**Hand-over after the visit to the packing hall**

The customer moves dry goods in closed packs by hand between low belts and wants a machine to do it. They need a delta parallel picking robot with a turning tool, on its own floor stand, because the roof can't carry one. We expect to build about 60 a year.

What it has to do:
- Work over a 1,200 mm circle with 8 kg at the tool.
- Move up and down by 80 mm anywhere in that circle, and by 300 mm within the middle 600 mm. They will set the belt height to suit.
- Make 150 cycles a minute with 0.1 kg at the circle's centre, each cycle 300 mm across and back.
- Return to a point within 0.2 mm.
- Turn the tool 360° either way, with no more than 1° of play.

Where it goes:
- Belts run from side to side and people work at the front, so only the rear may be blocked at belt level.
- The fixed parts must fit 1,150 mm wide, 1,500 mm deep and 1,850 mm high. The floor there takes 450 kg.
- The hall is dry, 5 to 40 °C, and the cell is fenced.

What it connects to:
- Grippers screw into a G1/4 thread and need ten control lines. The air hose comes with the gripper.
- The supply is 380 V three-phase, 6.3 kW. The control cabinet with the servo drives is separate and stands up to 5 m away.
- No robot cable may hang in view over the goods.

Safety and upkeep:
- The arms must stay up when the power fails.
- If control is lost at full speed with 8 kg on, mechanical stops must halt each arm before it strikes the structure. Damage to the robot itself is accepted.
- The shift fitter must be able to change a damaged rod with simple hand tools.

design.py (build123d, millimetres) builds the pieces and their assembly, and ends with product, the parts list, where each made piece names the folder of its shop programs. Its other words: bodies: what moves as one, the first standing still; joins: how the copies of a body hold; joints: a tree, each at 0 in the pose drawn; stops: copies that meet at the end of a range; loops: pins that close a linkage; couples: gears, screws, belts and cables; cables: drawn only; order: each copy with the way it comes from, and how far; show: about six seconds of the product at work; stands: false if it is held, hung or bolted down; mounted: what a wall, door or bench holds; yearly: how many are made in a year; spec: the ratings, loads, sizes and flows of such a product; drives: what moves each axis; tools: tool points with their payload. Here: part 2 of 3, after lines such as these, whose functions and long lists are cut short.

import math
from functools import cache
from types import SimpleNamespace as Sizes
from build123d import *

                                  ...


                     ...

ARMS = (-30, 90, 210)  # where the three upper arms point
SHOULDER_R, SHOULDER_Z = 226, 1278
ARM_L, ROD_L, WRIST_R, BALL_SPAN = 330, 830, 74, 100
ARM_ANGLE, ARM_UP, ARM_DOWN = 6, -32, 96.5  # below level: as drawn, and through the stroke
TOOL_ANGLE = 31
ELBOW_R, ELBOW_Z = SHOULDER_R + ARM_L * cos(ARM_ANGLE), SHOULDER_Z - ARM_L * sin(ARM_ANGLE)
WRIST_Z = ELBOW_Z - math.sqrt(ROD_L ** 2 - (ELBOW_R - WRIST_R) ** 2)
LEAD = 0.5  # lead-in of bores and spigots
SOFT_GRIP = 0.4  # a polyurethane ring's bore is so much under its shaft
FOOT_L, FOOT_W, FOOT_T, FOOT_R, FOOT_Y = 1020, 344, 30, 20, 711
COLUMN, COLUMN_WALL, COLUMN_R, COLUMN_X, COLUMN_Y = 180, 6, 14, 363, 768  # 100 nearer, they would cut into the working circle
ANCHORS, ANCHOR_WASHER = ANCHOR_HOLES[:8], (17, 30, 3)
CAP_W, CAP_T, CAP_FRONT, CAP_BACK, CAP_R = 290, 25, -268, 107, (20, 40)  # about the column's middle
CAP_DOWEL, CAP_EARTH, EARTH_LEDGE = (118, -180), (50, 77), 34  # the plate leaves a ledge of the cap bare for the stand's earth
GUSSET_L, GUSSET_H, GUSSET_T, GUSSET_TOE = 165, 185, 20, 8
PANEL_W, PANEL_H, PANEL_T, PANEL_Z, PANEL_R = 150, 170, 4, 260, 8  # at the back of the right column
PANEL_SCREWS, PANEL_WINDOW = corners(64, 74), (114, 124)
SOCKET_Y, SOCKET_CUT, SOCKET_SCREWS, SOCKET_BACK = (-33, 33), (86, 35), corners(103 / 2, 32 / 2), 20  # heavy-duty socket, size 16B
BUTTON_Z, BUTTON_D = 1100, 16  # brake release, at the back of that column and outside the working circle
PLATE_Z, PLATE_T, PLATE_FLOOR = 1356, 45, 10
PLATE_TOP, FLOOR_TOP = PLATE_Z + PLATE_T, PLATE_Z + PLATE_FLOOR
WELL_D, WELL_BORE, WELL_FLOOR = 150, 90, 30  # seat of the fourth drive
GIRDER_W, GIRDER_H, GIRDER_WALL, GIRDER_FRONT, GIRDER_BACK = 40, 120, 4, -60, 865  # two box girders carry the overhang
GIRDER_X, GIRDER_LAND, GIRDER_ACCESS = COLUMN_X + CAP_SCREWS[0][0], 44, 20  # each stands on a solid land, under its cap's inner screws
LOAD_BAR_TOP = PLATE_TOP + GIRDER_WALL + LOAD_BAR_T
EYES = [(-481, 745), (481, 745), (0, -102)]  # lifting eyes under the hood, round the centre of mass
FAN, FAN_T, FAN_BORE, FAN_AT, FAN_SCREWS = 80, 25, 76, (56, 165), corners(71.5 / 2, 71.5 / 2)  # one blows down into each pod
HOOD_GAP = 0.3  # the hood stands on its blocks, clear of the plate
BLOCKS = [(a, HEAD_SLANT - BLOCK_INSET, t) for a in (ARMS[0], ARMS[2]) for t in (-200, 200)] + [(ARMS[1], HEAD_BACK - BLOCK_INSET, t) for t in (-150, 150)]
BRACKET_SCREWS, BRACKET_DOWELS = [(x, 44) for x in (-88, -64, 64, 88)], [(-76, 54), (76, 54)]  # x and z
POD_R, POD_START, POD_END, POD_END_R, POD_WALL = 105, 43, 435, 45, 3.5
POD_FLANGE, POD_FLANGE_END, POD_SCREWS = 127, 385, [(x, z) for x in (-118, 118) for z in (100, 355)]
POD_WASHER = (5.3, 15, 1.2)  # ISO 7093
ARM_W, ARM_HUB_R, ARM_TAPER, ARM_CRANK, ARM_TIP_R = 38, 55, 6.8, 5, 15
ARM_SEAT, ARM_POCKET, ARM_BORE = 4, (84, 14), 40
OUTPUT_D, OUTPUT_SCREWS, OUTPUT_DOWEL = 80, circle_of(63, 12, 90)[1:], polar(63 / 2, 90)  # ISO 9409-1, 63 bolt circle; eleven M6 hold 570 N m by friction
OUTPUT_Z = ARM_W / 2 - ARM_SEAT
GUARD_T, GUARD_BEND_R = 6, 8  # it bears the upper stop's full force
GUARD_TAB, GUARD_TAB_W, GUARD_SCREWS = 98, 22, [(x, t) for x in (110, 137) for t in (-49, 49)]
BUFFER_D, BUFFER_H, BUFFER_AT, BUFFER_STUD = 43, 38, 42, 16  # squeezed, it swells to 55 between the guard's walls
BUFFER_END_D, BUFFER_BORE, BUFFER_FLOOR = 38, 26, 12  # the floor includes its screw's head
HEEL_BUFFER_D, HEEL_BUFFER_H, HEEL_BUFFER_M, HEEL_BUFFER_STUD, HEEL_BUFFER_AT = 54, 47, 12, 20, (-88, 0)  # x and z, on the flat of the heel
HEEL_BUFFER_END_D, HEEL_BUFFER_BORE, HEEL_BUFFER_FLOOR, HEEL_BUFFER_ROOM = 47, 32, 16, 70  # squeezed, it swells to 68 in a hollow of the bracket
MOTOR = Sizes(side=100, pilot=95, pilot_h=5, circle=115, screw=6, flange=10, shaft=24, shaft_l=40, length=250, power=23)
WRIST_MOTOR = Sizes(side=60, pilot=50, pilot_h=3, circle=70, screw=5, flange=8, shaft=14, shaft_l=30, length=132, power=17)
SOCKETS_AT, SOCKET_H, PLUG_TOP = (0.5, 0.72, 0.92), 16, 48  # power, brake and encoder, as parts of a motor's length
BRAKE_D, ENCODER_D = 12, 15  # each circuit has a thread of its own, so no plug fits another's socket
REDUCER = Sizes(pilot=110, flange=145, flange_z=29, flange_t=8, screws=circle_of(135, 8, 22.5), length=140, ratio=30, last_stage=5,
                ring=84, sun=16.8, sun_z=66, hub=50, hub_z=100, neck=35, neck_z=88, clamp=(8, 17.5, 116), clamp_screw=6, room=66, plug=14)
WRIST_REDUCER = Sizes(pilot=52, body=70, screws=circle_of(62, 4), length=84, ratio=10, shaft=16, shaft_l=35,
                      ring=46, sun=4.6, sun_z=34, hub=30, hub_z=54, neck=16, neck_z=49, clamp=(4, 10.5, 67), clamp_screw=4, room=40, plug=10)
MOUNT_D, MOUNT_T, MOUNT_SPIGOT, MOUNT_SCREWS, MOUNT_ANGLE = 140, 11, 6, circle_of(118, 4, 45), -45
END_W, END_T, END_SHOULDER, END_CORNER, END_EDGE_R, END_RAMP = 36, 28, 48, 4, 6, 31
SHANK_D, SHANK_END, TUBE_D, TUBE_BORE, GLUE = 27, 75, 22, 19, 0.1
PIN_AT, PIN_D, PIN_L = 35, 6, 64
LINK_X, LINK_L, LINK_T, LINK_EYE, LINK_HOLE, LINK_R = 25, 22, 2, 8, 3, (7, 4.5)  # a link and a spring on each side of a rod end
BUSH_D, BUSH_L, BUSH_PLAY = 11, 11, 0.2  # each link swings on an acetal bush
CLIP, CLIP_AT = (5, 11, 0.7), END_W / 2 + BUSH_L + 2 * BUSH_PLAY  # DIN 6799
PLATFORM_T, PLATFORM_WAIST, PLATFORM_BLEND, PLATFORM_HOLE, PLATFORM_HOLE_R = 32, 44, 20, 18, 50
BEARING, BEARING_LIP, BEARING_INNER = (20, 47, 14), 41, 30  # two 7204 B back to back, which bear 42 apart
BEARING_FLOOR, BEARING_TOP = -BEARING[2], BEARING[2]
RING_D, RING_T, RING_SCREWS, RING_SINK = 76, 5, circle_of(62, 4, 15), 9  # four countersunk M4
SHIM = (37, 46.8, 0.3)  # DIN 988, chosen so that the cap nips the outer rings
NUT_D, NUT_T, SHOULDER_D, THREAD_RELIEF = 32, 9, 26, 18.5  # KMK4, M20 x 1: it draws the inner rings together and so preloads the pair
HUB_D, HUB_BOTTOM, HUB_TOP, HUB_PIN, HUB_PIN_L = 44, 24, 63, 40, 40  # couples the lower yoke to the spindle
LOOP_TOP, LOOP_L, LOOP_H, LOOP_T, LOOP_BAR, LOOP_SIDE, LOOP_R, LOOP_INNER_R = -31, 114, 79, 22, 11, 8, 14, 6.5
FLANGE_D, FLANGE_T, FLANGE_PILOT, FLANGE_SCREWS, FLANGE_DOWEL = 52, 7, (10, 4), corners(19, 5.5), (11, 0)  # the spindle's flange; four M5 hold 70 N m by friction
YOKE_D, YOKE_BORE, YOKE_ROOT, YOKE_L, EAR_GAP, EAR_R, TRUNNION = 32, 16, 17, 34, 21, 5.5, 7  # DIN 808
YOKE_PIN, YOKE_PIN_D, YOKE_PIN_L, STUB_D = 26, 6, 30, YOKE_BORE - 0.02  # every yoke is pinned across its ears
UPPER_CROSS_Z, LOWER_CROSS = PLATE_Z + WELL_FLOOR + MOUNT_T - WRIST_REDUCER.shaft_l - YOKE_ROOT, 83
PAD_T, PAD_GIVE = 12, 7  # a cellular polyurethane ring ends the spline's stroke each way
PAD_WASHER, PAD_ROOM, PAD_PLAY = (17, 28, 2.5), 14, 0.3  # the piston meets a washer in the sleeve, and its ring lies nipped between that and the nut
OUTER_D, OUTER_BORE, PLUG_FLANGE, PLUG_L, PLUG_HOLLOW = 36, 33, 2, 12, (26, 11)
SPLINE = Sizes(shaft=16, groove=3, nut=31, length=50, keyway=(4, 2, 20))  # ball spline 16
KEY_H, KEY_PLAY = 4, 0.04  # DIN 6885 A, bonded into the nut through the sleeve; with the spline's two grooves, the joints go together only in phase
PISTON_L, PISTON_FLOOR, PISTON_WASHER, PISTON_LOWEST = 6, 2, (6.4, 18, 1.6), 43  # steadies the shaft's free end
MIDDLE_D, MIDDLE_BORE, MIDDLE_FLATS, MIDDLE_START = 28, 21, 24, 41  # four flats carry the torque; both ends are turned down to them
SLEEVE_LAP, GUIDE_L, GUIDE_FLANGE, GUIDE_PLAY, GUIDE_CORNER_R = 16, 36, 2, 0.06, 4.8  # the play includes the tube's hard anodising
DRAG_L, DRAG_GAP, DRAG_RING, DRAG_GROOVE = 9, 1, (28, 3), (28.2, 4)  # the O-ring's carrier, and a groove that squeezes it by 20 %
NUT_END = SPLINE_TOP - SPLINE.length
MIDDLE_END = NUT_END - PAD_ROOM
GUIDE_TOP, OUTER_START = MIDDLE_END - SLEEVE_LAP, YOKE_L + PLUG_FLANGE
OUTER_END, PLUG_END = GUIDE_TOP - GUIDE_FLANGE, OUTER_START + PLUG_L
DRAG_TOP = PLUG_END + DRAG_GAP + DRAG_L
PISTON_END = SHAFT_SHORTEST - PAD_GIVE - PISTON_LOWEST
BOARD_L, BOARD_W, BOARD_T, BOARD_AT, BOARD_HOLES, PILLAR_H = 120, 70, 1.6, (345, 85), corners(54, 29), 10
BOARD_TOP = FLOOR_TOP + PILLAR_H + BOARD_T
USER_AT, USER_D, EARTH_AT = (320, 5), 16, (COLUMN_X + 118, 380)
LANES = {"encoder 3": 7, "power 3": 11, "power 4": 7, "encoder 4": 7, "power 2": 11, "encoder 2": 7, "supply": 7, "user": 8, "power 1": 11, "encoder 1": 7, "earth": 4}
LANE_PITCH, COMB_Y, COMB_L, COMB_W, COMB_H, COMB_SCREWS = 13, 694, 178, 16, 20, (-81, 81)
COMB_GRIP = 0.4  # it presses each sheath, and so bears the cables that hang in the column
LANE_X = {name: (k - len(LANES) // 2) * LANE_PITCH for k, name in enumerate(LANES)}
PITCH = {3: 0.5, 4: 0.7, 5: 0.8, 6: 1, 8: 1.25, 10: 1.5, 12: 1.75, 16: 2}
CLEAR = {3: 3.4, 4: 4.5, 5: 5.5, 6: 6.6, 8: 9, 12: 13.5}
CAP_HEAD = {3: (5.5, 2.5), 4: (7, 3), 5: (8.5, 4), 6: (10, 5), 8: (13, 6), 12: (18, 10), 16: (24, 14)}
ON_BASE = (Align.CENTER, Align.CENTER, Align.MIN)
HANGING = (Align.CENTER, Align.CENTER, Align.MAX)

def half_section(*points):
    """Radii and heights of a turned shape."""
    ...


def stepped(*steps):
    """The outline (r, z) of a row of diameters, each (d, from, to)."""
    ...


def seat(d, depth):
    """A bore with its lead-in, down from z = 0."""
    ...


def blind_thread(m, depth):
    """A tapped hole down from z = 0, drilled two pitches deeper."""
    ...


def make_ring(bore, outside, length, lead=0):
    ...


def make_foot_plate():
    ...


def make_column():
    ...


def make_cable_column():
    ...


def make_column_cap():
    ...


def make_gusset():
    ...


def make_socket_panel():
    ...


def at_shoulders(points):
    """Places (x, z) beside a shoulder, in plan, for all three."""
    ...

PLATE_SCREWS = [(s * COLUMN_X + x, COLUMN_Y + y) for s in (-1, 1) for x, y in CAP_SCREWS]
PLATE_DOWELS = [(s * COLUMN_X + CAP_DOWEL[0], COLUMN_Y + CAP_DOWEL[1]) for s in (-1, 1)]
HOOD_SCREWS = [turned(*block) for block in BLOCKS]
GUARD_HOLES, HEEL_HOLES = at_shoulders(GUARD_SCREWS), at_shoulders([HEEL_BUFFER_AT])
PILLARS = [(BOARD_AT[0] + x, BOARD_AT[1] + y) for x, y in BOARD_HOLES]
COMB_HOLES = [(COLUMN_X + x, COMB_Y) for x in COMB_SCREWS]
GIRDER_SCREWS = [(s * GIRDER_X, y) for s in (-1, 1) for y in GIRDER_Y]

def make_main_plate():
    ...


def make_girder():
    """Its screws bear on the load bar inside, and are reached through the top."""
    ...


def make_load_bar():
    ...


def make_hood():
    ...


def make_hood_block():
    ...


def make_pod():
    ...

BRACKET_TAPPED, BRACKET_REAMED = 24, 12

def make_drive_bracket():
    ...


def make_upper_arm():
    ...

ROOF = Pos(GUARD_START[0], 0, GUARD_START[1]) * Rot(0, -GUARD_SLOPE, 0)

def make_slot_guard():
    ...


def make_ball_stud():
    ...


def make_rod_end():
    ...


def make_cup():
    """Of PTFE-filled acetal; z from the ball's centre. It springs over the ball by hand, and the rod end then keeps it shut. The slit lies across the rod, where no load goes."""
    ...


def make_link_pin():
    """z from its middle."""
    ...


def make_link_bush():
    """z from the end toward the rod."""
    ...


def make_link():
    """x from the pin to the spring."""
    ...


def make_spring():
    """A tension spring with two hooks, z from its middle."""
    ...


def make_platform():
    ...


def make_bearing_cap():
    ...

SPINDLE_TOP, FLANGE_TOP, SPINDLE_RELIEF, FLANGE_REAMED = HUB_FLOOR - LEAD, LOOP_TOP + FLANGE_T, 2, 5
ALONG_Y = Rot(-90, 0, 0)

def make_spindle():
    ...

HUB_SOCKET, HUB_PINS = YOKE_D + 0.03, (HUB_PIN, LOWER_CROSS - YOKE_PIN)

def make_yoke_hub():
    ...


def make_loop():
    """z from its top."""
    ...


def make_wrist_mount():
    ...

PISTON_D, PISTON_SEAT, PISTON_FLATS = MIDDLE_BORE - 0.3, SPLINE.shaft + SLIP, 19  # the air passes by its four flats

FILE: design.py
def make_piston():
    """z from the face toward the nut."""
    with BuildPart() as piston:
        Cylinder(PISTON_D / 2, PISTON_L, align=ON_BASE)
        chamfer(piston.edges().filter_by(GeomType.CIRCLE), LEAD)
        Box(PISTON_FLATS, PISTON_FLATS, PISTON_L, align=ON_BASE, mode=Mode.INTERSECT)
        with Locations(Rot(180, 0, 0)):
            add(seat(PISTON_SEAT, PISTON_L - PISTON_FLOOR), mode=Mode.SUBTRACT)
        Hole(CLEAR[6] / 2)
    return piston.part


SLEEVE_BORE, MIDDLE_SEAT, KEYWAY_FLOOR = SPLINE.nut + 0.03, MIDDLE_FLATS + GLUE, SPLINE.nut / 2 - SPLINE.keyway[1]
PAD_BORE, SLEEVE_START = PAD_WASHER[1] + PAD_PLAY, -PAD_ROOM - SLEEVE_LAP
VENT_D, VENT_AT = 4, MIDDLE_END - SLEEVE_LAP / 2  # the shaft breathes through sleeve and tube; a pin in this hole clocks the two for bonding


def key_outline(play=0):
    """On the floor of the nut's keyway; z from the nut's end."""
    width, depth, length = SPLINE.keyway
    with BuildSketch(Plane((0, KEYWAY_FLOOR, SPLINE.length / 2), x_dir=(0, 0, 1), z_dir=(0, 1, 0))) as outline:
        SlotOverall(length + play, width + play)
    return outline.sketch


def make_spline_key():
    with BuildPart() as key:
        extrude(key_outline(), KEY_H)
    return key.part


def make_tube_sleeve():
    """Holds the spline's nut and the piston's buffer on the middle tube, and is slim enough to pass the pods; z from the nut's end."""
    with BuildPart() as sleeve:
        with Locations((0, 0, SLEEVE_START)):
            Cylinder(OUTER_D / 2, SPLINE.length - SLEEVE_START, align=ON_BASE)
        with Locations(Pos(0, 0, SLEEVE_START) * Rot(180, 0, 0)):
            add(seat(MIDDLE_SEAT, SLEEVE_LAP), mode=Mode.SUBTRACT)
        add(seat(PAD_BORE, PAD_ROOM), mode=Mode.SUBTRACT)
        with Locations((0, 0, SPLINE.length)):
            add(seat(SLEEVE_BORE, SPLINE.length), mode=Mode.SUBTRACT)
        extrude(key_outline(KEY_PLAY), OUTER_D / 2, mode=Mode.SUBTRACT)
        with Locations(Pos(0, 0, VENT_AT - NUT_END) * ALONG_Y):
            Hole(VENT_D / 2)
    return sleeve.part


def make_middle_tube():
    """z from the lower cross."""
    end, bore = MIDDLE_FLATS / 2, MIDDLE_BORE / 2
    with BuildPart() as tube:
        revolve(half_section((bore, MIDDLE_START), (end - LEAD, MIDDLE_START),
                             *stepped((MIDDLE_FLATS, MIDDLE_START + LEAD, DRAG_TOP), (MIDDLE_D, DRAG_TOP, GUIDE_TOP), (MIDDLE_FLATS, GUIDE_TOP, MIDDLE_END - LEAD)),
                             (end - LEAD, MIDDLE_END), (bore, MIDDLE_END)), Axis.Z)
        with BuildSketch(Plane.XY.offset(DRAG_TOP)):
            with PolarLocations(end, 4):
                Rectangle(MIDDLE_D, MIDDLE_D, align=(Align.MIN, Align.CENTER))
        extrude(amount=GUIDE_TOP - DRAG_TOP, mode=Mode.SUBTRACT)
        with Locations(Pos(0, 0, VENT_AT) * ALONG_Y):
            Hole(VENT_D / 2)
    return tube.part


GUIDE_SEAT = OUTER_BORE - GLUE


def guide_opening():
    """It bears on the middle tube's flats, and clears its corners."""
    with BuildSketch() as opening:
        RectangleRounded(MIDDLE_FLATS + GUIDE_PLAY, MIDDLE_FLATS + GUIDE_PLAY, GUIDE_CORNER_R)
    return opening.sketch


def make_tube_guide():
    """z from its top."""
    lap = GUIDE_SEAT / 2
    with BuildPart() as guide:
        revolve(half_section((0, 0), *stepped((OUTER_D, 0, -GUIDE_FLANGE), (GUIDE_SEAT, -GUIDE_FLANGE, LEAD - GUIDE_L)), (lap - LEAD, -GUIDE_L), (0, -GUIDE_L)), Axis.Z)
        extrude(guide_opening(), -GUIDE_L, mode=Mode.SUBTRACT)
    return guide.part


DRAG_D = OUTER_BORE - 0.3


def make_drag_piston():
    """z from its middle."""
    with BuildPart() as piston:
        add(make_ring(MIDDLE_SEAT, DRAG_D, DRAG_L, LEAD).moved(Pos(0, 0, -DRAG_L / 2)))
        with Locations((0, 0, -DRAG_GROOVE[1] / 2)):
            add(make_ring(DRAG_GROOVE[0], OUTER_D, DRAG_GROOVE[1]), mode=Mode.SUBTRACT)
    return piston.part


def plug_outline():
    stub, lap = STUB_D / 2, OUTER_BORE / 2 - GLUE
    return [(stub - LEAD, YOKE_ROOT), (stub, YOKE_ROOT + LEAD), (stub, YOKE_L), (OUTER_D / 2, YOKE_L), (OUTER_D / 2, OUTER_START), (lap, OUTER_START), (lap, PLUG_END - LEAD), (lap - LEAD, PLUG_END)]


def make_tube_plug():
    with BuildPart() as plug:
        revolve(half_section((0, YOKE_ROOT), *plug_outline(), (0, PLUG_END)), Axis.Z)
        with Locations((0, 0, PLUG_END)):  # room for the middle tube's end and the piston's screw
            Cylinder(PLUG_HOLLOW[0] / 2, PLUG_HOLLOW[1], align=HANGING, mode=Mode.SUBTRACT)
        with Locations(Pos(0, 0, YOKE_PIN) * ALONG_Y):
            Hole(YOKE_PIN_D / 2)
    return plug.part


# ---------------------------------------------------------------- electrics
def make_brake_board():
    with BuildPart() as board:
        with BuildSketch():
            Rectangle(BOARD_L, BOARD_W)
            with Locations(*BOARD_HOLES):
                Circle(4.3 / 2, mode=Mode.SUBTRACT)
        extrude(amount=BOARD_T)
    return board.part


def make_cable_comb():
    with BuildPart() as comb:
        Box(COMB_L, COMB_W, COMB_H, align=ON_BASE)
        for name, d in LANES.items():
            with Locations((LANE_X[name], 0)):
                Box(d + 0.2, COMB_W, d - COMB_GRIP, align=ON_BASE, mode=Mode.SUBTRACT)
        with Locations(*[(x, 0) for x in COMB_SCREWS]):
            Hole(CLEAR[6] / 2)
    return comb.part


# ---------------------------------------------------------------- bought servomotors
def motor_steps(m, *steps):
    """Diameters and places of the 100 mm frame, brought to this motor's frame."""
    return [(d * m.side / 100, start * m.length / 250, end * m.length / 250) for d, start, end in steps]


def motor_outline(m, notched=True):
    with BuildSketch() as outline:
        Rectangle(m.side, m.side)
        Circle(m.side * 0.66, mode=Mode.INTERSECT)
        if notched:
            with PolarLocations(m.circle / 2 + m.side / 2, 4, 45):
                SlotCenterToCenter(m.side, CAP_HEAD[m.screw][0] + 3, mode=Mode.SUBTRACT)
    return outline.sketch


def socket_place(m, k):
    return Pos(0, m.side / 2, SOCKETS_AT[k] * m.length) * Rot(-90, 0, 0)


@cache
def motor_socket(d):
    with BuildPart() as socket:
        Cylinder(d / 2, SOCKET_H, align=ON_BASE)
        with BuildSketch(Plane.XY.offset(SOCKET_H)):
            Circle(d / 2 - 2.5)
            with Locations((d / 2 - 2.5, 0)):
                Rectangle(3, 2, mode=Mode.SUBTRACT)  # key
        extrude(amount=-9, mode=Mode.SUBTRACT)
    return socket.part


def make_motor_plug(d):
    with BuildPart() as plug:
        revolve(half_section((0, SOCKET_H), (d / 2, SOCKET_H), (d / 2, 6), *stepped((d + 5, 6, 22), (d + 1, 22, 40), (d - 3, 42, PLUG_TOP)), (0, PLUG_TOP)), Axis.Z)
        with BuildSketch(Plane.XY.offset(SOCKET_H)):
            Circle(d / 2 - 2.6)
            with Locations((d / 2 - 2.5, 0)):
                Rectangle(3.2, 2.2, mode=Mode.SUBTRACT)  # keyway
        extrude(amount=-8)
    return plug.part


def make_motor_housing(m):
    room = motor_steps(m, (36, -20, 4), (52, 4, 19), (44, 19, 24), (90, 24, 158), (34, 158, 161), (40, 161, 173), (34, 173, 176), (86, 176, 214), (12, 214, 218))
    with BuildPart() as housing:
        extrude(motor_outline(m, False), m.flange)
        with Locations(*circle_of(m.circle, 4, 45)):
            Hole(CLEAR[m.screw] / 2)
        extrude(motor_outline(m), room[-1][2])
        Cylinder(m.pilot / 2, m.pilot_h, align=HANGING)
        chamfer(housing.faces().sort_by(Axis.Z)[0].edges(), LEAD)
        revolve(half_section((0, room[0][1]), *stepped(*room), (0, room[-1][2])), Axis.Z, mode=Mode.SUBTRACT)
        for k, d in enumerate((m.power, BRAKE_D)):
            add(motor_socket(d).moved(socket_place(m, k)))
    return housing.part


def make_motor_cover(m):
    (d, start, end), = motor_steps(m, (80, 218, 246))
    with BuildPart() as cover:
        with BuildSketch(Plane.XY.offset(start)):
            add(motor_outline(m))
        extrude(amount=m.length - start)
        with Locations((0, 0, start)):
            Cylinder(d / 2, end - start, align=ON_BASE, mode=Mode.SUBTRACT)
        add(motor_socket(ENCODER_D).moved(socket_place(m, 2)))
    return cover.part


def make_motor_part(m, outside, inside):
    with BuildPart() as part:
        revolve(half_section(*stepped(*motor_steps(m, *outside)), *stepped(*motor_steps(m, *inside))[::-1]), Axis.Z)
    return part.part


def make_motor_stator(m):
    """The laminated core and its end windings."""
    return make_motor_part(m, [(82, 27, 40), (90, 40, 140), (82, 140, 153)], [(56, 27, 40), (50, 40, 140), (56, 140, 153)])


def make_motor_brake(m):
    """Pressure plate, armature and coil round the rotor's disc."""
    return make_motor_part(m, [(80, 176, 210)], [(30, 176, 181.8), (66, 181.8, 187.2), (22, 187.2, 210)])


def make_motor_encoder(m):
    return make_motor_part(m, [(48, 218, 242)], [(9.1, 218, 226), (38, 226, 230), (9.1, 230, 242)])


def make_motor_front_bearing(m):
    return make_motor_part(m, [(52, 4, 19)], [(25.06, 4, 19)])


def make_motor_rear_bearing(m):
    return make_motor_part(m, [(40, 161, 173)], [(17.06, 161, 173)])

def make_motor_rotor(m):
    """Shaft, magnets, brake disc and code disc."""
    inside = motor_steps(m, (25, 4, 19.1), (30, 19.1, 40), (49, 40, 140), (26, 140, 160.9), (17, 160.9, 182), (62, 182, 187), (15, 187, 206), (9, 206, 227.5), (34, 227.5, 228.5), (9, 228.5, 238))
    with BuildPart() as rotor:
        revolve(half_section((0, -m.shaft_l), (m.shaft / 2 - LEAD, -m.shaft_l), *stepped((m.shaft, LEAD - m.shaft_l, inside[0][1]), *inside), (0, inside[-1][2])), Axis.Z)
    return rotor.part


# ---------------------------------------------------------------- bought planetary reducers
PLANET_D, PLANET_R, PLANET_Z, PLANET_L, PLANET_PIN = 31.3, 26.25, 26, 20, 12
WRIST_PLANET_D, WRIST_PLANET_R, WRIST_PLANET_L, WRIST_PLANET_PIN = 20.5, 12.65, 13, 6
SEAL_GROOVE = (80, 85.2, 1.6)


def reducer_adapter(g, m):
    """The square end that takes the motor, with the hole for the clamp screw's key."""
    with BuildPart() as adapter:
        with BuildSketch(Plane.XY.offset(g.hub_z - 2)):
            add(motor_outline(m, False))
        extrude(amount=g.length - g.hub_z + 2)
        with Locations((0, 0, g.length)):
            add(seat(m.pilot, m.pilot_h), mode=Mode.SUBTRACT)
            Hole(g.room / 2)
            with Locations(*circle_of(m.circle, 4, 45)):
                Hole(m.screw / 2, 14)
        with Locations(Pos(0, *g.clamp[1:]) * Rot(0, 90, 0)):
            Cylinder(g.plug / 2, m.side, align=ON_BASE, mode=Mode.SUBTRACT)
    return adapter.part


def make_reducer_housing():
    g = REDUCER
    back = g.flange_z + g.flange_t
    with BuildPart() as housing:
        revolve(half_section((g.pilot / 2 - LEAD, 7), *stepped((g.pilot, 7 + LEAD, g.flange_z), (g.flange, g.flange_z, back), (112, back, g.hub_z - 2)),
                             *stepped((100, 7, 14), (95, 14, 24), (g.ring, 24, 48), (95, 48, 58), (g.ring + 0.2, 58, g.neck_z - 2), (48, g.neck_z - 2, g.neck_z), (55, g.neck_z, g.hub_z - 2))[::-1]), Axis.Z)
        with Locations(*g.screws):
            Hole(CLEAR[5] / 2)
        add(reducer_adapter(g, MOTOR))
        with Locations((0, 0, g.length - MOTOR.pilot_h - SEAL_GROOVE[2])):
            add(make_ring(*SEAL_GROOVE), mode=Mode.SUBTRACT)
    return housing.part


def make_reducer_output():
    """The output flange, which is the last stage's planet carrier."""
    with BuildPart() as output:
        revolve(half_section((20, 0), (OUTPUT_D / 2 - LEAD, 0), *stepped((OUTPUT_D - 0.02, LEAD, 13.9), (74.96, 13.9, 58)), (12, 58), (12, PLANET_Z - 1), (0, PLANET_Z - 1), (0, 8), (20, 8)), Axis.Z)
        with Locations((0, 0, PLANET_Z - 0.1)):
            with PolarLocations(PLANET_R, 3):
                Cylinder(PLANET_D / 2 + 1, PLANET_L + 0.2, align=ON_BASE, mode=Mode.SUBTRACT)
                Cylinder(PLANET_PIN / 2, PLANET_L + 0.2, align=ON_BASE)
        with Locations(*OUTPUT_SCREWS):
            Cylinder(6 / 2, 13, align=ON_BASE, mode=Mode.SUBTRACT)
        with Locations(OUTPUT_DOWEL):
            Cylinder(6 / 2, 8, align=ON_BASE, mode=Mode.SUBTRACT)
    return output.part


def make_output_seal():
    """DIN 3760, 80 x 100 x 7, with its lip as moulded."""
    r = OUTPUT_D / 2
    with BuildPart() as seal:
        revolve(half_section((r + 1, 0), (r + 10, 0), (r + 10, 7), (r + 8, 7), (r + 8, 2), (r + 3, 2), (r + 3, 6), (r + 1, 6), (r - 1.1, 4.5), (r + 1, 2)), Axis.Z)
    return seal.part


def make_reducer_carrier():
    """The first stage's carrier and planets, with the last stage's sun."""
    g = REDUCER
    with BuildPart() as carrier:
        revolve(half_section((0, PLANET_Z), *stepped((g.ring / 4 - 0.1, PLANET_Z, 58.2), (74, 58.2, g.sun_z - 1)), (0, g.sun_z - 1)), Axis.Z)
        with Locations((0, 0, g.sun_z - 1)):
            with PolarLocations((g.ring + g.sun) / 4, 3):
                Cylinder((g.ring - g.sun) / 4 - 0.1, g.neck_z - g.sun_z - 1.2, align=ON_BASE)
    return carrier.part


def make_reducer_input(g, m):
    """The sun gear and the slit hub that clamps the motor's shaft."""
    x, y, z = g.clamp
    end = g.length - m.pilot_h - 3
    with BuildPart() as hub:
        revolve(half_section((0, g.sun_z), *stepped((g.sun, g.sun_z, g.neck_z), (g.neck - 0.04, g.neck_z, g.hub_z - 1), (g.hub, g.hub_z - 1, end)), (0, end)), Axis.Z)
        with Locations((0, 0, end)):
            add(seat(m.shaft, end - g.length + m.shaft_l), mode=Mode.SUBTRACT)
            Box(1.5, g.hub, end - g.hub_z - 2, align=(Align.CENTER, Align.MIN, Align.MAX), mode=Mode.SUBTRACT)
        with Locations(Pos(x, y, z) * Rot(0, 90, 0)):
            Hole(g.clamp_screw / 2)
            Cylinder(CLEAR[g.clamp_screw] / 2, x, align=HANGING, mode=Mode.SUBTRACT)
            Cylinder(CAP_HEAD[g.clamp_screw][0] / 2 + 0.3, g.hub, align=ON_BASE, mode=Mode.SUBTRACT)
    return hub.part


def make_wrist_reducer_housing():
    g = WRIST_REDUCER
    with BuildPart() as housing:
        revolve(half_section((g.pilot / 2 - LEAD, -3), *stepped((g.pilot, LEAD - 3, 0), (g.body, 0, g.hub_z - 2)),
                             *stepped((40, -3, 11), (36, 11, 13), (40, 13, 26), (g.ring, 26, g.neck_z - 1), (g.neck + 0.04, g.neck_z - 1, g.hub_z - 2))[::-1]), Axis.Z)
        with Locations(*g.screws):
            Cylinder(5 / 2, 11, align=ON_BASE, mode=Mode.SUBTRACT)
        add(reducer_adapter(g, WRIST_MOTOR))
    return housing.part


def make_wrist_reducer_output():
    g = WRIST_REDUCER
    with BuildPart() as output:
        revolve(half_section((0, -g.shaft_l), (g.shaft / 2 - LEAD, -g.shaft_l), *stepped((g.shaft, LEAD - g.shaft_l, -3), (16.96, -3, 26.1), (22, 26.1, 28), (42, 28, g.sun_z - 0.5)), (0, g.sun_z - 0.5)), Axis.Z)
        with Locations((0, 0, g.sun_z - 0.5)):
            with PolarLocations(WRIST_PLANET_R, 3):
                Cylinder(WRIST_PLANET_PIN / 2, WRIST_PLANET_L + 0.5, align=ON_BASE)
        with Locations(Pos(0, 0, YOKE_PIN - YOKE_ROOT - g.shaft_l) * ALONG_Y):
            Hole(YOKE_PIN_D / 2)
    return output.part


# ---------------------------------------------------------------- other bought parts
ROLLING = 0.003


def make_yoke():
    """Half a universal joint: z from the cross, the ears along x."""
    with BuildPart() as yoke:
        with BuildSketch(Plane.YZ):
            with Locations((0, YOKE_ROOT / 2)):
                SlotCenterToCenter(YOKE_ROOT, 2 * EAR_R, rotation=90)
            Circle(TRUNNION / 2 + ROLLING, mode=Mode.SUBTRACT)
        extrude(amount=YOKE_D / 2, both=True)
        Box(EAR_GAP, YOKE_D, 2 * YOKE_L, mode=Mode.SUBTRACT)
        Cylinder(YOKE_D / 2, 2 * YOKE_L, mode=Mode.INTERSECT)
        with Locations((0, 0, YOKE_ROOT)):
            add(make_ring(YOKE_BORE, YOKE_D, YOKE_L - YOKE_ROOT))
        with Locations(Pos(0, 0, YOKE_PIN) * ALONG_Y):
            Hole(YOKE_PIN_D / 2)
    return yoke.part


SPLINE_END, SPLINE_TAPPED = PISTON_END - PISTON_FLOOR, 16


def make_spline_shaft():
    """z from the upper cross."""
    with BuildPart() as shaft:
        with Locations((0, 0, YOKE_ROOT)):
            Cylinder(SPLINE.shaft / 2, SPLINE_END - YOKE_ROOT, align=ON_BASE)
        chamfer(shaft.edges().filter_by(GeomType.CIRCLE), LEAD)
        with PolarLocations(SPLINE.shaft / 2, 2):
            Hole(SPLINE.groove / 2)
        with Locations(Pos(0, 0, YOKE_PIN) * ALONG_Y):
            Hole(YOKE_PIN_D / 2)
        with Locations((0, 0, SPLINE_END)):
            add(blind_thread(6, SPLINE_TAPPED), mode=Mode.SUBTRACT)
    return shaft.part


def make_spline_nut():
    with BuildPart() as nut:
        Cylinder(SPLINE.nut / 2, SPLINE.length, align=ON_BASE)
        chamfer(nut.edges().filter_by(GeomType.CIRCLE), LEAD)
        with BuildSketch():
            Circle(SPLINE.shaft / 2 + 0.03)
            with PolarLocations(SPLINE.shaft / 2, 2):
                Circle(SPLINE.groove / 2 - ROLLING, mode=Mode.SUBTRACT)
        extrude(amount=SPLINE.length, mode=Mode.SUBTRACT)
        extrude(key_outline(), KEY_H, mode=Mode.SUBTRACT)
    return nut.part


def make_cross():
    with BuildPart() as cross:
        Sphere(EAR_GAP / 2 + 1)
        Box(EAR_GAP - 0.1, EAR_GAP - 0.1, 16, mode=Mode.INTERSECT)
        for turn in ((90, 0, 0), (0, 90, 0)):
            Cylinder(TRUNNION / 2, YOKE_D - 1, rotation=turn)
    return cross.part


def make_bearing_ring(outer):
    bore, outside, width = BEARING
    return make_ring(BEARING_INNER + 0.1, outside, width, LEAD) if outer else make_ring(bore, BEARING_INNER, width, LEAD)


def make_locknut():
    with BuildPart() as nut:
        revolve(half_section((BEARING[0] / 2, 0), (NUT_D / 2, 0), (NUT_D / 2, NUT_T - 2), (SHOULDER_D / 2, NUT_T), (BEARING[0] / 2, NUT_T)), Axis.Z)
        with PolarLocations(NUT_D / 2, 4):
            Box(4, 4, NUT_T, align=ON_BASE, mode=Mode.SUBTRACT)
    return nut.part


def hexagon(flats, z):
    with BuildSketch(Plane.XY.offset(z)) as section:
        RegularPolygon(flats / 2, 6, major_radius=False)
    return section.sketch


@cache
def make_screw(m, length):
    """ISO 4762."""
    head, key = CAP_HEAD[m]
    tip = min(0.12 * m, 0.6)
    with BuildPart() as screw:
        revolve(half_section((0, -length), (m / 2 - tip, -length), *stepped((m, tip - length, 0), (head, 0, 0.9 * m)), (head / 2 - 0.09 * m, m), (0, m)), Axis.Z)
        extrude(hexagon(key, m), -0.55 * m, mode=Mode.SUBTRACT)
    return screw.part


def make_floor_bolt():
    return make_screw(16, FOOT_T + ANCHOR_WASHER[2])


def make_button_screw(m, length):
    """ISO 7380."""
    head, height, key = {5: (9.5, 2.75, 3), 6: (10.5, 3.3, 4)}[m]
    with BuildPart() as screw:
        revolve(half_section((0, -length), (m / 2 - 0.6, -length), *stepped((m, 0.6 - length, 0), (head, 0, 0.15 * height)), (0.45 * head, 0.4 * height), (0.21 * head, height), (0, height)), Axis.Z)
        extrude(hexagon(key, height), -0.6 * height, mode=Mode.SUBTRACT)
    return screw.part


def make_countersunk_screw(m, length):
    """ISO 10642."""
    head = 2.24 * m
    with BuildPart() as screw:
        revolve(half_section((0, -length), (0.4 * m, -length), *stepped((m, 0.1 * m - length, (m - head) / 2)), (head / 2, 0), (0, 0)), Axis.Z)
        extrude(hexagon(0.625 * m, 0), -0.44 * m, mode=Mode.SUBTRACT)
    return screw.part


@cache
def make_set_screw(m, length):
    tip = min(0.12 * m, 0.6)
    with BuildPart() as screw:
        revolve(half_section((0, -length), (m / 2 - tip, -length), (m / 2, tip - length), (m / 2, 0), (0, 0)), Axis.Z)
        extrude(hexagon(m / 2, 0), -0.39 * length, mode=Mode.SUBTRACT)
    return screw.part


@cache
def make_dowel(d, length):
    with BuildPart() as dowel:
        Cylinder(d / 2, length, align=ON_BASE)
        chamfer(dowel.edges().filter_by(GeomType.CIRCLE), d / 10)
    return dowel.part


def make_spring_pin(d, length):
    """ISO 8748, as it sits in its hole; free, it is 0.3 larger."""
    return make_ring(0.45 * d, d, length, 0.3)


def make_clip():
    """DIN 6799, open toward +x."""
    with BuildPart() as clip:
        add(make_ring(*CLIP))
        Box(CLIP[1], 0.85 * CLIP[0], CLIP[2], align=(Align.MIN, Align.CENTER, Align.MIN), mode=Mode.SUBTRACT)
    return clip.part


def make_nut():
    """ISO 4032, M8."""
    with BuildPart() as nut:
        extrude(hexagon(13, 0), 6.8)
        Hole(8 / 2)
    return nut.part


EYE_THREAD = 20.5


def make_eye_bolt():
    """DIN 580, M12."""
    with BuildPart() as eye:
        with Locations((0, 0, 26)):
            Torus(21, 6, rotation=(0, 90, 0))
        split(bisect_by=Plane.XY)
        revolve(half_section((0, -EYE_THREAD), (5, -EYE_THREAD), *stepped((12, 1 - EYE_THREAD, 0), (30, 0, 4)), (10, 10), (0, 10)), Axis.Z)
    return eye.part


def make_fan():
    """Frame, motor on its struts, and impeller; it blows toward -z."""
    with BuildPart() as fan:
        with BuildSketch():
            RectangleRounded(FAN, FAN, 4)
            Circle(FAN_BORE / 2, mode=Mode.SUBTRACT)
            with Locations(*FAN_SCREWS):
                Circle(CLEAR[4] / 2, mode=Mode.SUBTRACT)
        extrude(amount=FAN_T)
        Cylinder(17, FAN_T - 1, align=ON_BASE)
        for turn in (0, 90):
            Box(FAN - 2, 3, 3, rotation=(0, 0, turn), align=ON_BASE)
        with Locations((0, 0, 14)):
            with PolarLocations(25, 7):
                Box(22, 18, 1.2, rotation=(45, 0, 0))
    return fan.part


def make_o_ring(bore, cord):
    with BuildPart() as ring:
        Torus((bore + cord) / 2, cord / 2)
    return ring.part


def make_damper(d, height, end_d, bore_d, floor, m, stud):
    """A hollow barrel, open toward the arm, with its screw through the floor."""
    end, bore = end_d / 2, bore_d / 2
    with BuildPart() as damper:
        with BuildSketch(Plane.XZ):
            with BuildLine():
                ThreePointArc((end, -height), (d / 2, -height / 2), (end, 0))
                Polyline((end, 0), *stepped((m, 0, stud)), (0, stud), (0, -floor), (bore, -floor), (bore, -height), (end, -height))
            make_face()
        revolve(axis=Axis.Z)
    return damper.part


def make_pillar():
    with BuildPart() as pillar:
        extrude(hexagon(7, 0), PILLAR_H)
        Cylinder(4 / 2, 8, align=HANGING)
        with Locations((0, 0, PILLAR_H)):
            Hole(4 / 2, 8)
    return pillar.part


BUTTON_L, USER_L = 36, 20


def make_button():
    """Screwed into the column's wall; it lies sunk in its guard collar."""
    with BuildPart() as button:
        revolve(half_section((0, -5), *stepped((12, -5, -3), (18, -3, -11), (22, -11, 0), (BUTTON_D, 0, 18), (14, 18, BUTTON_L)), (0, BUTTON_L)), Axis.Z)
    return button.part


def make_user_socket():
    """M12 socket (IEC 61076-2-101) for the gripper's lead, screwed up through the plate's floor."""
    with BuildPart() as socket:
        extrude(hexagon(19, 0), -4)
        revolve(half_section((0, -13), *stepped((14.5, -13, 0), (USER_D, 0, 14), (12, 14, USER_L)), (0, USER_L)), Axis.Z)
        with Locations((0, 0, -13)):
            add(make_ring(8.2, 12, 9), mode=Mode.SUBTRACT)
            with Locations((4, 0)):
                Box(2, 1.4, 9, align=ON_BASE, mode=Mode.SUBTRACT)  # keyway
    return socket.part


def make_earth_lug():
    with BuildPart() as lug:
        with BuildSketch():
            with Locations((0, 5)):
                SlotCenterToCenter(10, 11, rotation=90)
            Circle(6.4 / 2, mode=Mode.SUBTRACT)
        extrude(amount=1)
        with Locations(Pos(0, 9, 3) * Rot(-90, 0, 0)):
            Cylinder(2.9, 11, align=ON_BASE)
    return lug.part


LOCK_WASHER = (6.4, 11, 0.7)


def make_lock_washer():
    with BuildPart() as washer:
        add(make_ring(*LOCK_WASHER))
        with PolarLocations(LOCK_WASHER[1] / 2, 8):
            Box(2.4, 1.6, LOCK_WASHER[2], align=ON_BASE, mode=Mode.SUBTRACT)
    return washer.part


def make_socket(side):
    """Bulkhead housing with its insert, keyed on one side or the other."""
    length, width = SOCKET_CUT
    with BuildPart() as socket:
        with BuildSketch():
            RectangleRounded(113, 43, 5)
            with Locations(*SOCKET_SCREWS):
                Circle(CLEAR[4] / 2, mode=Mode.SUBTRACT)
        extrude(amount=5)
        with BuildSketch():
            RectangleRounded(length + 5, width + 7, 4)
        extrude(amount=29)
        with BuildSketch():
            RectangleRounded(length - 1, width - 1, 3)
        extrude(amount=-SOCKET_BACK)
        with BuildSketch(Plane.XY.offset(29)):
            RectangleRounded(length - 1, width - 1, 3)
            with Locations((side * length / 4, width / 2)):
                Rectangle(4, 6, mode=Mode.SUBTRACT)  # key
        extrude(amount=-14, mode=Mode.SUBTRACT)
    return socket.part


# ---------------------------------------------------------------- places
SHOULDERS = [Rot(0, 0, a) * Pos(SHOULDER_R, 0, SHOULDER_Z) * Rot(90, 0, 0) for a in ARMS]
BEAMS = [s * Rot(0, 0, ARM_CRANK - ARM_ANGLE) for s in SHOULDERS]
REDUCERS = [s * Pos(0, 0, OUTPUT_Z) for s in SHOULDERS]
OUTPUTS = [b * Pos(0, 0, OUTPUT_Z) for b in BEAMS]
MOTORS = [r * Pos(0, 0, REDUCER.length) for r in REDUCERS]
GUARDS = [Rot(0, 0, a) * Pos(SHOULDER_R, 0, PLATE_TOP) for a in ARMS]
FANS = [Rot(0, 0, a) * Pos(SHOULDER_R + FAN_AT[0], -FAN_AT[1], FLOOR_TOP) for a in ARMS]
MOUNT = Pos(0, 0, PLATE_Z + WELL_FLOOR) * Rot(0, 0, MOUNT_ANGLE)
WRIST_GEAR = MOUNT * Pos(0, 0, MOUNT_T)
WRIST_OUTPUT = WRIST_GEAR * Rot(0, 0, TOOL_ANGLE - MOUNT_ANGLE)
WRIST_SERVO = WRIST_GEAR * Pos(0, 0, WRIST_REDUCER.length)
PLATFORM = Pos(0, 0, WRIST_Z) * Rot(0, 0, ARMS[0])
SPINDLE = Pos(0, 0, WRIST_Z) * Rot(0, 0, TOOL_ANGLE)
UPPER_JOINT = Pos(0, 0, UPPER_CROSS_Z) * Rot(0, 0, TOOL_ANGLE)
LOWER_JOINT = SPINDLE * Pos(0, 0, LOWER_CROSS)
INNER_SHAFT, OUTER_SHAFT = UPPER_JOINT * Rot(0, 0, 90) * Rot(180, 0, 0), LOWER_JOINT * Rot(0, 0, 90)  # their ears lie in one plane
PANEL = Plane((COLUMN_X, COLUMN_Y + COLUMN / 2, PANEL_Z), x_dir=(-1, 0, 0), z_dir=(0, 1, 0)).location
EARTHS = [Pos(*EARTH_AT, PLATE_TOP), Pos(COLUMN_X + CAP_EARTH[0], COLUMN_Y + CAP_EARTH[1], PLATE_Z) * Rot(0, 0, 180)]  # of the plate, and of the stand
FLIP, ACROSS = Rot(180, 0, 0), Rot(0, 90, 0)
YOKES = [UPPER_JOINT, INNER_SHAFT, OUTER_SHAFT, LOWER_JOINT * FLIP]
BUTTON = PANEL * Pos(0, BUTTON_Z - PANEL_Z) * FLIP


def rod(a, side):
    """Elbow ball, wrist ball and the way outward from the pair's middle."""
    t = side * BALL_SPAN / 2
    return Vector(*turned(a, ELBOW_R, t), ELBOW_Z), Vector(*turned(a, WRIST_R, t), WRIST_Z), Vector(*turned(a, 0, side), 0)


def rod_end(ball, other, out):
    way = (other - ball).normalized()
    return Plane(ball, x_dir=out.cross(way), z_dir=way).location


RODS = [rod(a, side) for a in ARMS for side in (-1, 1)]
ROD_ENDS = [place for elbow, wrist, out in RODS for place in (rod_end(elbow, wrist, out), rod_end(wrist, elbow, out))]
PIVOTS = [e * Plane((0, 0, PIN_AT), x_dir=(0, -1, 0), z_dir=(side, 0, 0)).location for e in ROD_ENDS for side in (-1, 1)]  # x toward the other rod, z outward along the pin
SPANS = [(8 * k + 2 * end + side, 8 * k + 2 * end + 5 - side) for k in range(3) for end in (0, 1) for side in (0, 1)]  # the two links that each spring draws together


def point(place, *local): return tuple((place * Pos(*local)).position) if local else tuple(place.position)
def way(place, *local): return tuple((place * Pos(*local)).position - place.position)


if __name__ == "__main__":
    def placed(piece, places): return [place * piece for place in places]
    def spread(places, points, z=0, turn=Rot()): return [place * Pos(x, y, z) * turn for place in places for x, y in points]
    world = [Location()]
    clamp = lambda g: Pos(*g.clamp) * ACROSS
    access = lambda g, m: Pos(m.side / 2, *g.clamp[1:]) * ACROSS
    columns = [Pos(s * COLUMN_X, COLUMN_Y) for s in (-1, 1)]
    girders = [(-GIRDER_X, 0), (GIRDER_X, 0)]
    sockets = spread([PANEL], [(0, y) for y in SOCKET_Y], PANEL_T)
    buffers = [g * ROOF * Pos(BUFFER_AT, 0, 0) for g in GUARDS]
    motors = [*[(place, MOTOR) for place in MOTORS], (WRIST_SERVO, WRIST_MOTOR)]
    cross_pin = lambda z, length: Pos(0, -length / 2, z) * ALONG_Y
    assembly = Compound(children=[
        Location() * make_foot_plate(),  # Foot plate-1
        columns[0] * Pos(0, 0, FOOT_T) * make_column(),  # Column-1
        columns[1] * Pos(0, 0, FOOT_T) * make_cable_column(),  # Cable column-1
        *placed(make_column_cap(), [c * Pos(0, 0, PLATE_Z - CAP_T) for c in columns]),  # Column cap
        *placed(make_gusset(), [c * Plane((-GUSSET_T / 2, -COLUMN / 2, PLATE_Z - CAP_T), x_dir=(0, -1, 0), z_dir=(1, 0, 0)).location for c in columns]),  # Gusset
        *placed(make_ring(*ANCHOR_WASHER), spread(world, ANCHORS, FOOT_T)),  # Floor washer
        *placed(make_floor_bolt(), spread(world, ANCHORS, FOOT_T + ANCHOR_WASHER[2])),  # Floor bolt
        PANEL * make_socket_panel(),  # Socket panel-1
        *placed(make_screw(5, 10), spread([PANEL], PANEL_SCREWS, PANEL_T)),  # Panel screw
        sockets[0] * make_socket(-1),  # Power socket-1
        sockets[1] * make_socket(1),  # Signal socket-1
        *placed(make_screw(4, 10), spread(sockets, SOCKET_SCREWS, 5)),  # Socket screw
        Pos(0, 0, PLATE_Z) * make_main_plate(),  # Main plate-1
        *placed(make_dowel(10, 40), spread(world, PLATE_DOWELS, PLATE_Z - 20)),  # Plate dowel
        *placed(make_girder(), spread(world, girders, PLATE_TOP)),  # Girder
        *placed(make_load_bar(), spread(world, girders, PLATE_TOP + GIRDER_WALL)),  # Load bar
        *placed(make_screw(12, 70), spread(world, [(x, y) for x, y in PLATE_SCREWS if abs(x) != GIRDER_X], PLATE_TOP)),  # Plate screw
        *placed(make_screw(12, 80), spread(world, [(x, y) for x, y in PLATE_SCREWS if abs(x) == GIRDER_X], LOAD_BAR_TOP)),  # Long plate screw
        *placed(make_screw(12, 40), spread(world, GIRDER_SCREWS, LOAD_BAR_TOP)),  # Girder screw
        *placed(make_eye_bolt(), spread(world, EYES, PLATE_TOP)),  # Eye bolt
        *placed(make_fan(), FANS),  # Fan
        *placed(make_screw(4, 35), spread(FANS, FAN_SCREWS, FAN_T)),  # Fan screw
        Pos(0, 0, PLATE_TOP + HOOD_GAP) * make_hood(),  # Hood-1
        *placed(make_hood_block(), [Rot(0, 0, a) * Pos(r, t, PLATE_TOP) for a, r, t in BLOCKS]),  # Hood block
        *placed(make_screw(5, 60), spread(world, HOOD_SCREWS, PLATE_Z, FLIP)),  # Hood screw
        *placed(make_pod(), SHOULDERS),  # Pod
        *placed(make_ring(*POD_WASHER), spread(world, at_shoulders(POD_SCREWS), PLATE_Z - POD_WALL, FLIP)),  # Pod washer
        *placed(make_button_screw(5, 12), spread(world, at_shoulders(POD_SCREWS), PLATE_Z - POD_WALL - POD_WASHER[2], FLIP)),  # Pod screw
        *placed(make_drive_bracket(), SHOULDERS),  # Drive bracket
        *placed(make_dowel(8, 24), spread(world, at_shoulders(BRACKET_DOWELS), PLATE_Z - BRACKET_REAMED)),  # Bracket dowel
        *placed(make_screw(8, 65), spread(world, at_shoulders(BRACKET_SCREWS), PLATE_TOP)),  # Bracket screw
        *placed(make_reducer_housing(), REDUCERS),  # Reducer housing
        *placed(make_reducer_output(), OUTPUTS),  # Reducer output
        *placed(make_ring(PLANET_PIN, PLANET_D, PLANET_L), spread(OUTPUTS, circle_of(2 * PLANET_R, 3), PLANET_Z)),  # Reducer planet
        *placed(make_reducer_carrier(), REDUCERS),  # Reducer carrier
        *placed(make_reducer_input(REDUCER, MOTOR), REDUCERS),  # Reducer input
        *placed(make_ring(75, 95, 10, LEAD), [r * Pos(0, 0, z) for r in REDUCERS for z in (14, 48)]),  # Output bearing
        *placed(make_ring(REDUCER.neck, 55, 10, LEAD), spread(REDUCERS, [(0, 0)], REDUCER.neck_z)),  # Input bearing
        *placed(make_output_seal(), spread(REDUCERS, [(0, 0)], 7)),  # Output seal
        *placed(make_screw(6, 20), [r * clamp(REDUCER) for r in REDUCERS]),  # Clamp screw
        *placed(make_set_screw(REDUCER.plug, 10), [r * access(REDUCER, MOTOR) for r in REDUCERS]),  # Access plug
        *placed(make_screw(5, 20), spread(REDUCERS, REDUCER.screws, REDUCER.flange_z + REDUCER.flange_t)),  # Reducer screw
        *placed(make_o_ring(SEAL_GROOVE[0], 2), spread(MOTORS, [(0, 0)], -MOTOR.pilot_h - SEAL_GROOVE[2] / 2)),  # Motor seal
        *placed(make_motor_housing(MOTOR), MOTORS),  # Motor housing
        *placed(make_motor_stator(MOTOR), MOTORS),  # Motor stator
        *placed(make_motor_rotor(MOTOR), MOTORS),  # Motor rotor
        *placed(make_motor_front_bearing(MOTOR), MOTORS),  # Motor front bearing
        *placed(make_motor_rear_bearing(MOTOR), MOTORS),  # Motor rear bearing
        *placed(make_motor_brake(MOTOR), MOTORS),  # Motor brake
        *placed(make_motor_encoder(MOTOR), MOTORS),  # Motor encoder
        *placed(make_motor_cover(MOTOR), MOTORS),  # Encoder cover
        *placed(make_screw(6, 20), spread(MOTORS, circle_of(MOTOR.circle, 4, 45), MOTOR.flange)),  # Motor screw
        *placed(make_motor_plug(MOTOR.power), [m * socket_place(MOTOR, 0) for m in MOTORS]),  # Power plug
        WRIST_SERVO * socket_place(WRIST_MOTOR, 0) * make_motor_plug(WRIST_MOTOR.power),  # Wrist power plug-1
        *placed(make_motor_plug(BRAKE_D), [place * socket_place(m, 1) for place, m in motors]),  # Brake plug
        *placed(make_motor_plug(ENCODER_D), [place * socket_place(m, 2) for place, m in motors]),  # Encoder plug
        *placed(make_upper_arm(), BEAMS),  # Upper arm
        *placed(make_dowel(6, 16), spread(OUTPUTS, [OUTPUT_DOWEL], -8)),  # Arm dowel
        *placed(make_screw(6, 30), spread(BEAMS, OUTPUT_SCREWS, ARM_POCKET[1] - ARM_W / 2, FLIP)),  # Arm screw
        *placed(make_slot_guard(), GUARDS),  # Slot guard
        *placed(make_damper(BUFFER_D, BUFFER_H, BUFFER_END_D, BUFFER_BORE, BUFFER_FLOOR, 8, BUFFER_STUD), buffers),  # Buffer
        *placed(make_nut(), spread(buffers, [(0, 0)], GUARD_T)),  # Buffer nut
        *placed(make_screw(6, 16), spread(GUARDS, GUARD_SCREWS, GUARD_T)),  # Guard screw
        *placed(make_damper(HEEL_BUFFER_D, HEEL_BUFFER_H, HEEL_BUFFER_END_D, HEEL_BUFFER_BORE, HEEL_BUFFER_FLOOR, HEEL_BUFFER_M, HEEL_BUFFER_STUD), spread(world, HEEL_HOLES, PLATE_Z)),  # Heel buffer
        *placed(make_ball_stud(), [e * Rot(90, 0, 0) for e in ROD_ENDS]),  # Ball stud
        *placed(make_rod_end(), ROD_ENDS),  # Rod end
        *placed(make_cup(), [e * Rot(-90, 0, 0) for e in ROD_ENDS]),  # Cup

        *placed(make_ring(TUBE_BORE, TUBE_D, ROD_L - 2 * END_SHOULDER), spread(ROD_ENDS[::2], [(0, 0)], END_SHOULDER)),  # Forearm tube
        *placed(make_link_pin(), PIVOTS[::2]),  # Link pin
        *placed(make_set_screw(4, 10), [e * Pos(0, PIN_D / 2 + 10, PIN_AT) * ALONG_Y for e in ROD_ENDS]),  # Pin screw
        *placed(make_link_bush(), spread(PIVOTS, [(0, 0)], END_W / 2 + BUSH_PLAY)),  # Link bush
        *placed(make_link(), spread(PIVOTS, [(0, 0)], LINK_X - LINK_T / 2)),  # Link
        *placed(make_clip(), spread(PIVOTS, [(0, 0)], CLIP_AT)),  # Link clip
        *placed(make_spring(), [PIVOTS[a] * Pos(BALL_SPAN / 2, 0, LINK_X) * Plane.YZ.location for a, b in SPANS]),  # Spring
        PLATFORM * make_platform(),  # Platform-1
        *placed(make_bearing_ring(True), [PLATFORM * Pos(0, 0, z) for z in (BEARING_FLOOR, 0)]),  # Spindle bearing outer
        *placed(make_bearing_ring(False), [SPINDLE * Pos(0, 0, z) for z in (BEARING_FLOOR, 0)]),  # Spindle bearing inner
        PLATFORM * Pos(0, 0, BEARING_TOP) * make_ring(*SHIM),  # Bearing shim-1
        PLATFORM * make_bearing_cap(),  # Bearing cap-1
        *placed(make_countersunk_screw(4, 12), spread([PLATFORM], RING_SCREWS, PLATFORM_T / 2 + RING_T)),  # Cap screw
        SPINDLE * make_spindle(),  # Spindle-1
        SPINDLE * Pos(0, 0, BEARING_TOP + NUT_T) * FLIP * make_locknut(),  # Locknut-1
        SPINDLE * Pos(0, 0, LOOP_TOP) * make_loop(),  # Loop-1
        SPINDLE * Pos(*FLANGE_DOWEL, LOOP_TOP + FLANGE_REAMED - 10) * make_dowel(4, 10),  # Loop dowel-1
        *placed(make_screw(5, 16), spread([SPINDLE], FLANGE_SCREWS, FLANGE_TOP)),  # Loop screw
        SPINDLE * make_yoke_hub(),  # Yoke hub-1
        *placed(make_spring_pin(YOKE_PIN_D, HUB_PIN_L), [SPINDLE * cross_pin(z, HUB_PIN_L) for z in HUB_PINS]),  # Hub pin
        *placed(make_yoke(), YOKES),  # Yoke
        *placed(make_cross(), [UPPER_JOINT, LOWER_JOINT]),  # Cross
        *placed(make_spring_pin(YOKE_PIN_D, YOKE_PIN_L), [yoke * cross_pin(YOKE_PIN, YOKE_PIN_L) for yoke in YOKES[:3]]),  # Yoke pin
        INNER_SHAFT * make_spline_shaft(),  # Spline shaft-1
        INNER_SHAFT * Pos(0, 0, YOKE_L) * make_ring(SPLINE.shaft - SOFT_GRIP, YOKE_D, PAD_T),  # Shaft buffer-1
        OUTER_SHAFT * Pos(0, 0, MIDDLE_END + PAD_WASHER[2]) * make_ring(*PAD_WASHER[:2], PAD_T),  # Piston buffer-1
        OUTER_SHAFT * Pos(0, 0, MIDDLE_END) * make_ring(*PAD_WASHER),  # Buffer washer-1
        INNER_SHAFT * Pos(0, 0, PISTON_END - PISTON_L) * make_piston(),  # Piston-1
        INNER_SHAFT * Pos(0, 0, PISTON_END) * make_ring(*PISTON_WASHER),  # Piston washer-1
        INNER_SHAFT * Pos(0, 0, PISTON_END + PISTON_WASHER[2]) * make_button_screw(6, 16),  # Piston screw-1
        OUTER_SHAFT * make_tube_plug(),  # Tube plug-1
        OUTER_SHAFT * Pos(0, 0, OUTER_START) * make_ring(OUTER_BORE, OUTER_D, OUTER_END - OUTER_START, LEAD),  # Outer tube-1
        OUTER_SHAFT * Pos(0, 0, GUIDE_TOP) * make_tube_guide(),  # Tube guide-1
        OUTER_SHAFT * make_middle_tube(),  # Middle tube-1
        OUTER_SHAFT * Pos(0, 0, DRAG_TOP - DRAG_L / 2) * make_drag_piston(),  # Drag piston-1
        OUTER_SHAFT * Pos(0, 0, DRAG_TOP - DRAG_L / 2) * make_o_ring(*DRAG_RING),  # Drag ring-1
        OUTER_SHAFT * Pos(0, 0, NUT_END) * make_tube_sleeve(),  # Tube sleeve-1
        OUTER_SHAFT * Pos(0, 0, NUT_END) * make_spline_nut(),  # Spline nut-1
        OUTER_SHAFT * Pos(0, 0, NUT_END) * make_spline_key(),  # Spline key-1
        MOUNT * make_wrist_mount(),  # Wrist mount-1
        *placed(make_screw(6, 20), spread([MOUNT], MOUNT_SCREWS, MOUNT_T)),  # Mount screw
        WRIST_GEAR * make_wrist_reducer_housing(),  # Wrist reducer housing-1
        WRIST_OUTPUT * make_wrist_reducer_output(),  # Wrist reducer output-1
        *placed(make_ring(WRIST_PLANET_PIN, WRIST_PLANET_D, WRIST_PLANET_L), spread([WRIST_OUTPUT], circle_of(2 * WRIST_PLANET_R, 3), WRIST_REDUCER.sun_z)),  # Wrist reducer planet
        WRIST_GEAR * make_reducer_input(WRIST_REDUCER, WRIST_MOTOR),  # Wrist reducer input-1
        *placed(make_ring(17, 40, 13, LEAD), [WRIST_GEAR * Pos(0, 0, z) for z in (-2, 13)]),  # Wrist reducer bearing
        WRIST_GEAR * clamp(WRIST_REDUCER) * make_screw(4, 12),  # Wrist clamp screw-1
        WRIST_GEAR * access(WRIST_REDUCER, WRIST_MOTOR) * make_set_screw(WRIST_REDUCER.plug, 8),  # Wrist access plug-1
        *placed(make_screw(5, 25), spread([MOUNT], WRIST_REDUCER.screws, -MOUNT_SPIGOT, FLIP)),  # Wrist reducer screw
        WRIST_SERVO * make_motor_housing(WRIST_MOTOR),  # Wrist motor housing-1
        WRIST_SERVO * make_motor_stator(WRIST_MOTOR),  # Wrist motor stator-1
        WRIST_SERVO * make_motor_rotor(WRIST_MOTOR),  # Wrist motor rotor-1
        WRIST_SERVO * make_motor_front_bearing(WRIST_MOTOR),  # Wrist motor front bearing-1
        WRIST_SERVO * make_motor_rear_bearing(WRIST_MOTOR),  # Wrist motor rear bearing-1
        WRIST_SERVO * make_motor_brake(WRIST_MOTOR),  # Wrist motor brake-1
        WRIST_SERVO * make_motor_encoder(WRIST_MOTOR),  # Wrist motor encoder-1
        WRIST_SERVO * make_motor_cover(WRIST_MOTOR),  # Wrist encoder cover-1
        *placed(make_screw(5, 16), spread([WRIST_SERVO], circle_of(WRIST_MOTOR.circle, 4, 45), WRIST_MOTOR.flange)),  # Wrist motor screw
        Pos(*BOARD_AT, BOARD_TOP - BOARD_T) * make_brake_board(),  # Brake board-1
        *placed(make_pillar(), spread(world, PILLARS, FLOOR_TOP)),  # Pillar
        *placed(make_screw(4, 8), spread(world, PILLARS, BOARD_TOP)),  # Board screw
        BUTTON * make_button(),  # Brake release button-1
        Pos(*USER_AT, PLATE_Z) * make_user_socket(),  # User socket-1
        *placed(make_lock_washer(), EARTHS),  # Earth washer
        *placed(make_earth_lug(), spread(EARTHS, [(0, 0)], LOCK_WASHER[2])),  # Earth lug
        *placed(make_screw(6, 12), spread(EARTHS, [(0, 0)], LOCK_WASHER[2] + 1)),  # Earth screw
        Pos(COLUMN_X, COMB_Y, PLATE_TOP) * make_cable_comb(),  # Cable comb-1
        *placed(make_screw(6, 30), spread(world, COMB_HOLES, PLATE_TOP + COMB_H)),  # Comb screw
    ])


# ---------------------------------------------------------------- the product
def of(name, count=1, k=0):
    """The k-th set of so many copies."""
    return [f"{name}-{k * count + n + 1}" for n in range(count)]


def one(name, k=0): return of(name, 1, k)[0]
def each(k, *names): return [one(name, k) for name in names]
def put(copies, direction, travel): return {"put": copies, "from": list(direction), "travel": travel}
def group(name, *steps): return {"group": name, "steps": list(steps)}
def made(name, material, finish, **more): return {name: {"folder": name.lower().replace(" ", "_"), "material": material, "finish": finish, **more}}
def unit(name, parts): return {piece: {"bought": name, "grams": grams, "finish": finish, "material": material, **(more[0] if more else {})} for piece, (grams, material, finish, *more) in parts.items()}
def thread(male, d, pitch, start, end): return {"male": male, "d": d, "pitch": pitch, "from": list(start), "to": list(end)}
def tapped(m, points, start, end): return [thread(False, m, PITCH[m], (x, y, start), (x, y, end)) for x, y in points]
def threads(*lists): return {"threads": [t for some in lists for t in some]}


def socket_threads(m, *which):
    return [thread(True, d, 1, point(socket_place(m, k), 0, 0, SOCKET_H), point(socket_place(m, k), 0, 0, 4)) for k, d in enumerate((m.power, BRAKE_D, ENCODER_D)) if k in which]


def plug_unit(name, piece, d, grams):
    return unit(name, {piece: (grams, "brass", "nickel", threads([thread(False, d, 1, (0, 0, 6), (0, 0, SOCKET_H))]))})


def adapter_threads(g, m):
    return [*tapped(m.screw, circle_of(m.circle, 4, 45), g.length, g.length - 14), thread(False, g.plug, 1.5, (m.side / 2, *g.clamp[1:]), (m.side / 2 - 12, *g.clamp[1:]))]


def clamp_thread(g):
    return [thread(False, g.clamp_screw, PITCH[g.clamp_screw], (-0.75, *g.clamp[1:]), (-g.hub * 0.3, *g.clamp[1:]))]


AL, EXTRUDED, STEEL, STAINLESS, STAINLESS_SHEET = "aluminium 6061-T6", "aluminium 6063-T6", "mild steel S235", "stainless steel 303", "stainless steel 304"
POM, PU, LAMINATE = "acetal (POM)", "polyurethane rubber", "phenolic laminate"
WHITE, COVER, GREY, BLACK = "#e4e4e4 paint", "#f0f0f0 plastic", "#8e8e8e anodised aluminium", "#1c1c1e anodised aluminium"
UP, DOWN, BACK = (0, 0, 1), (0, 0, -1), (0, 1, 0)
SERVO = "AC servomotor 400 V 2 kW 3000 rpm 6.4 N m, 100 flange, with 24 V brake, thermal protector and absolute encoder"
WRIST_SERVOMOTOR = "AC servomotor 400 V 400 W 3000 rpm 1.27 N m, 60 flange, with 24 V brake, thermal protector and absolute encoder"
GEARBOX, WRIST_GEARBOX = "planetary reducer size 110 with flange output, 30:1, 1 arcmin", "planetary reducer size 70, 10:1, 3 arcmin, with taper roller bearings and cross-drilled shaft"
UNIVERSAL, BALL_SPLINE = "needle-bearing universal joint DIN 808-W 16 x 32, cross-drilled", "preloaded ball spline 16 x 438 with round nut 31 x 50, 75 N m, ends drilled and tapped"
MOTOR_PARTS = ("Motor housing", "Motor stator", "Motor rotor", "Motor front bearing", "Motor rear bearing", "Motor brake", "Motor encoder", "Encoder cover")
WRIST_MOTOR_PARTS = tuple("Wrist " + name.lower() for name in MOTOR_PARTS)
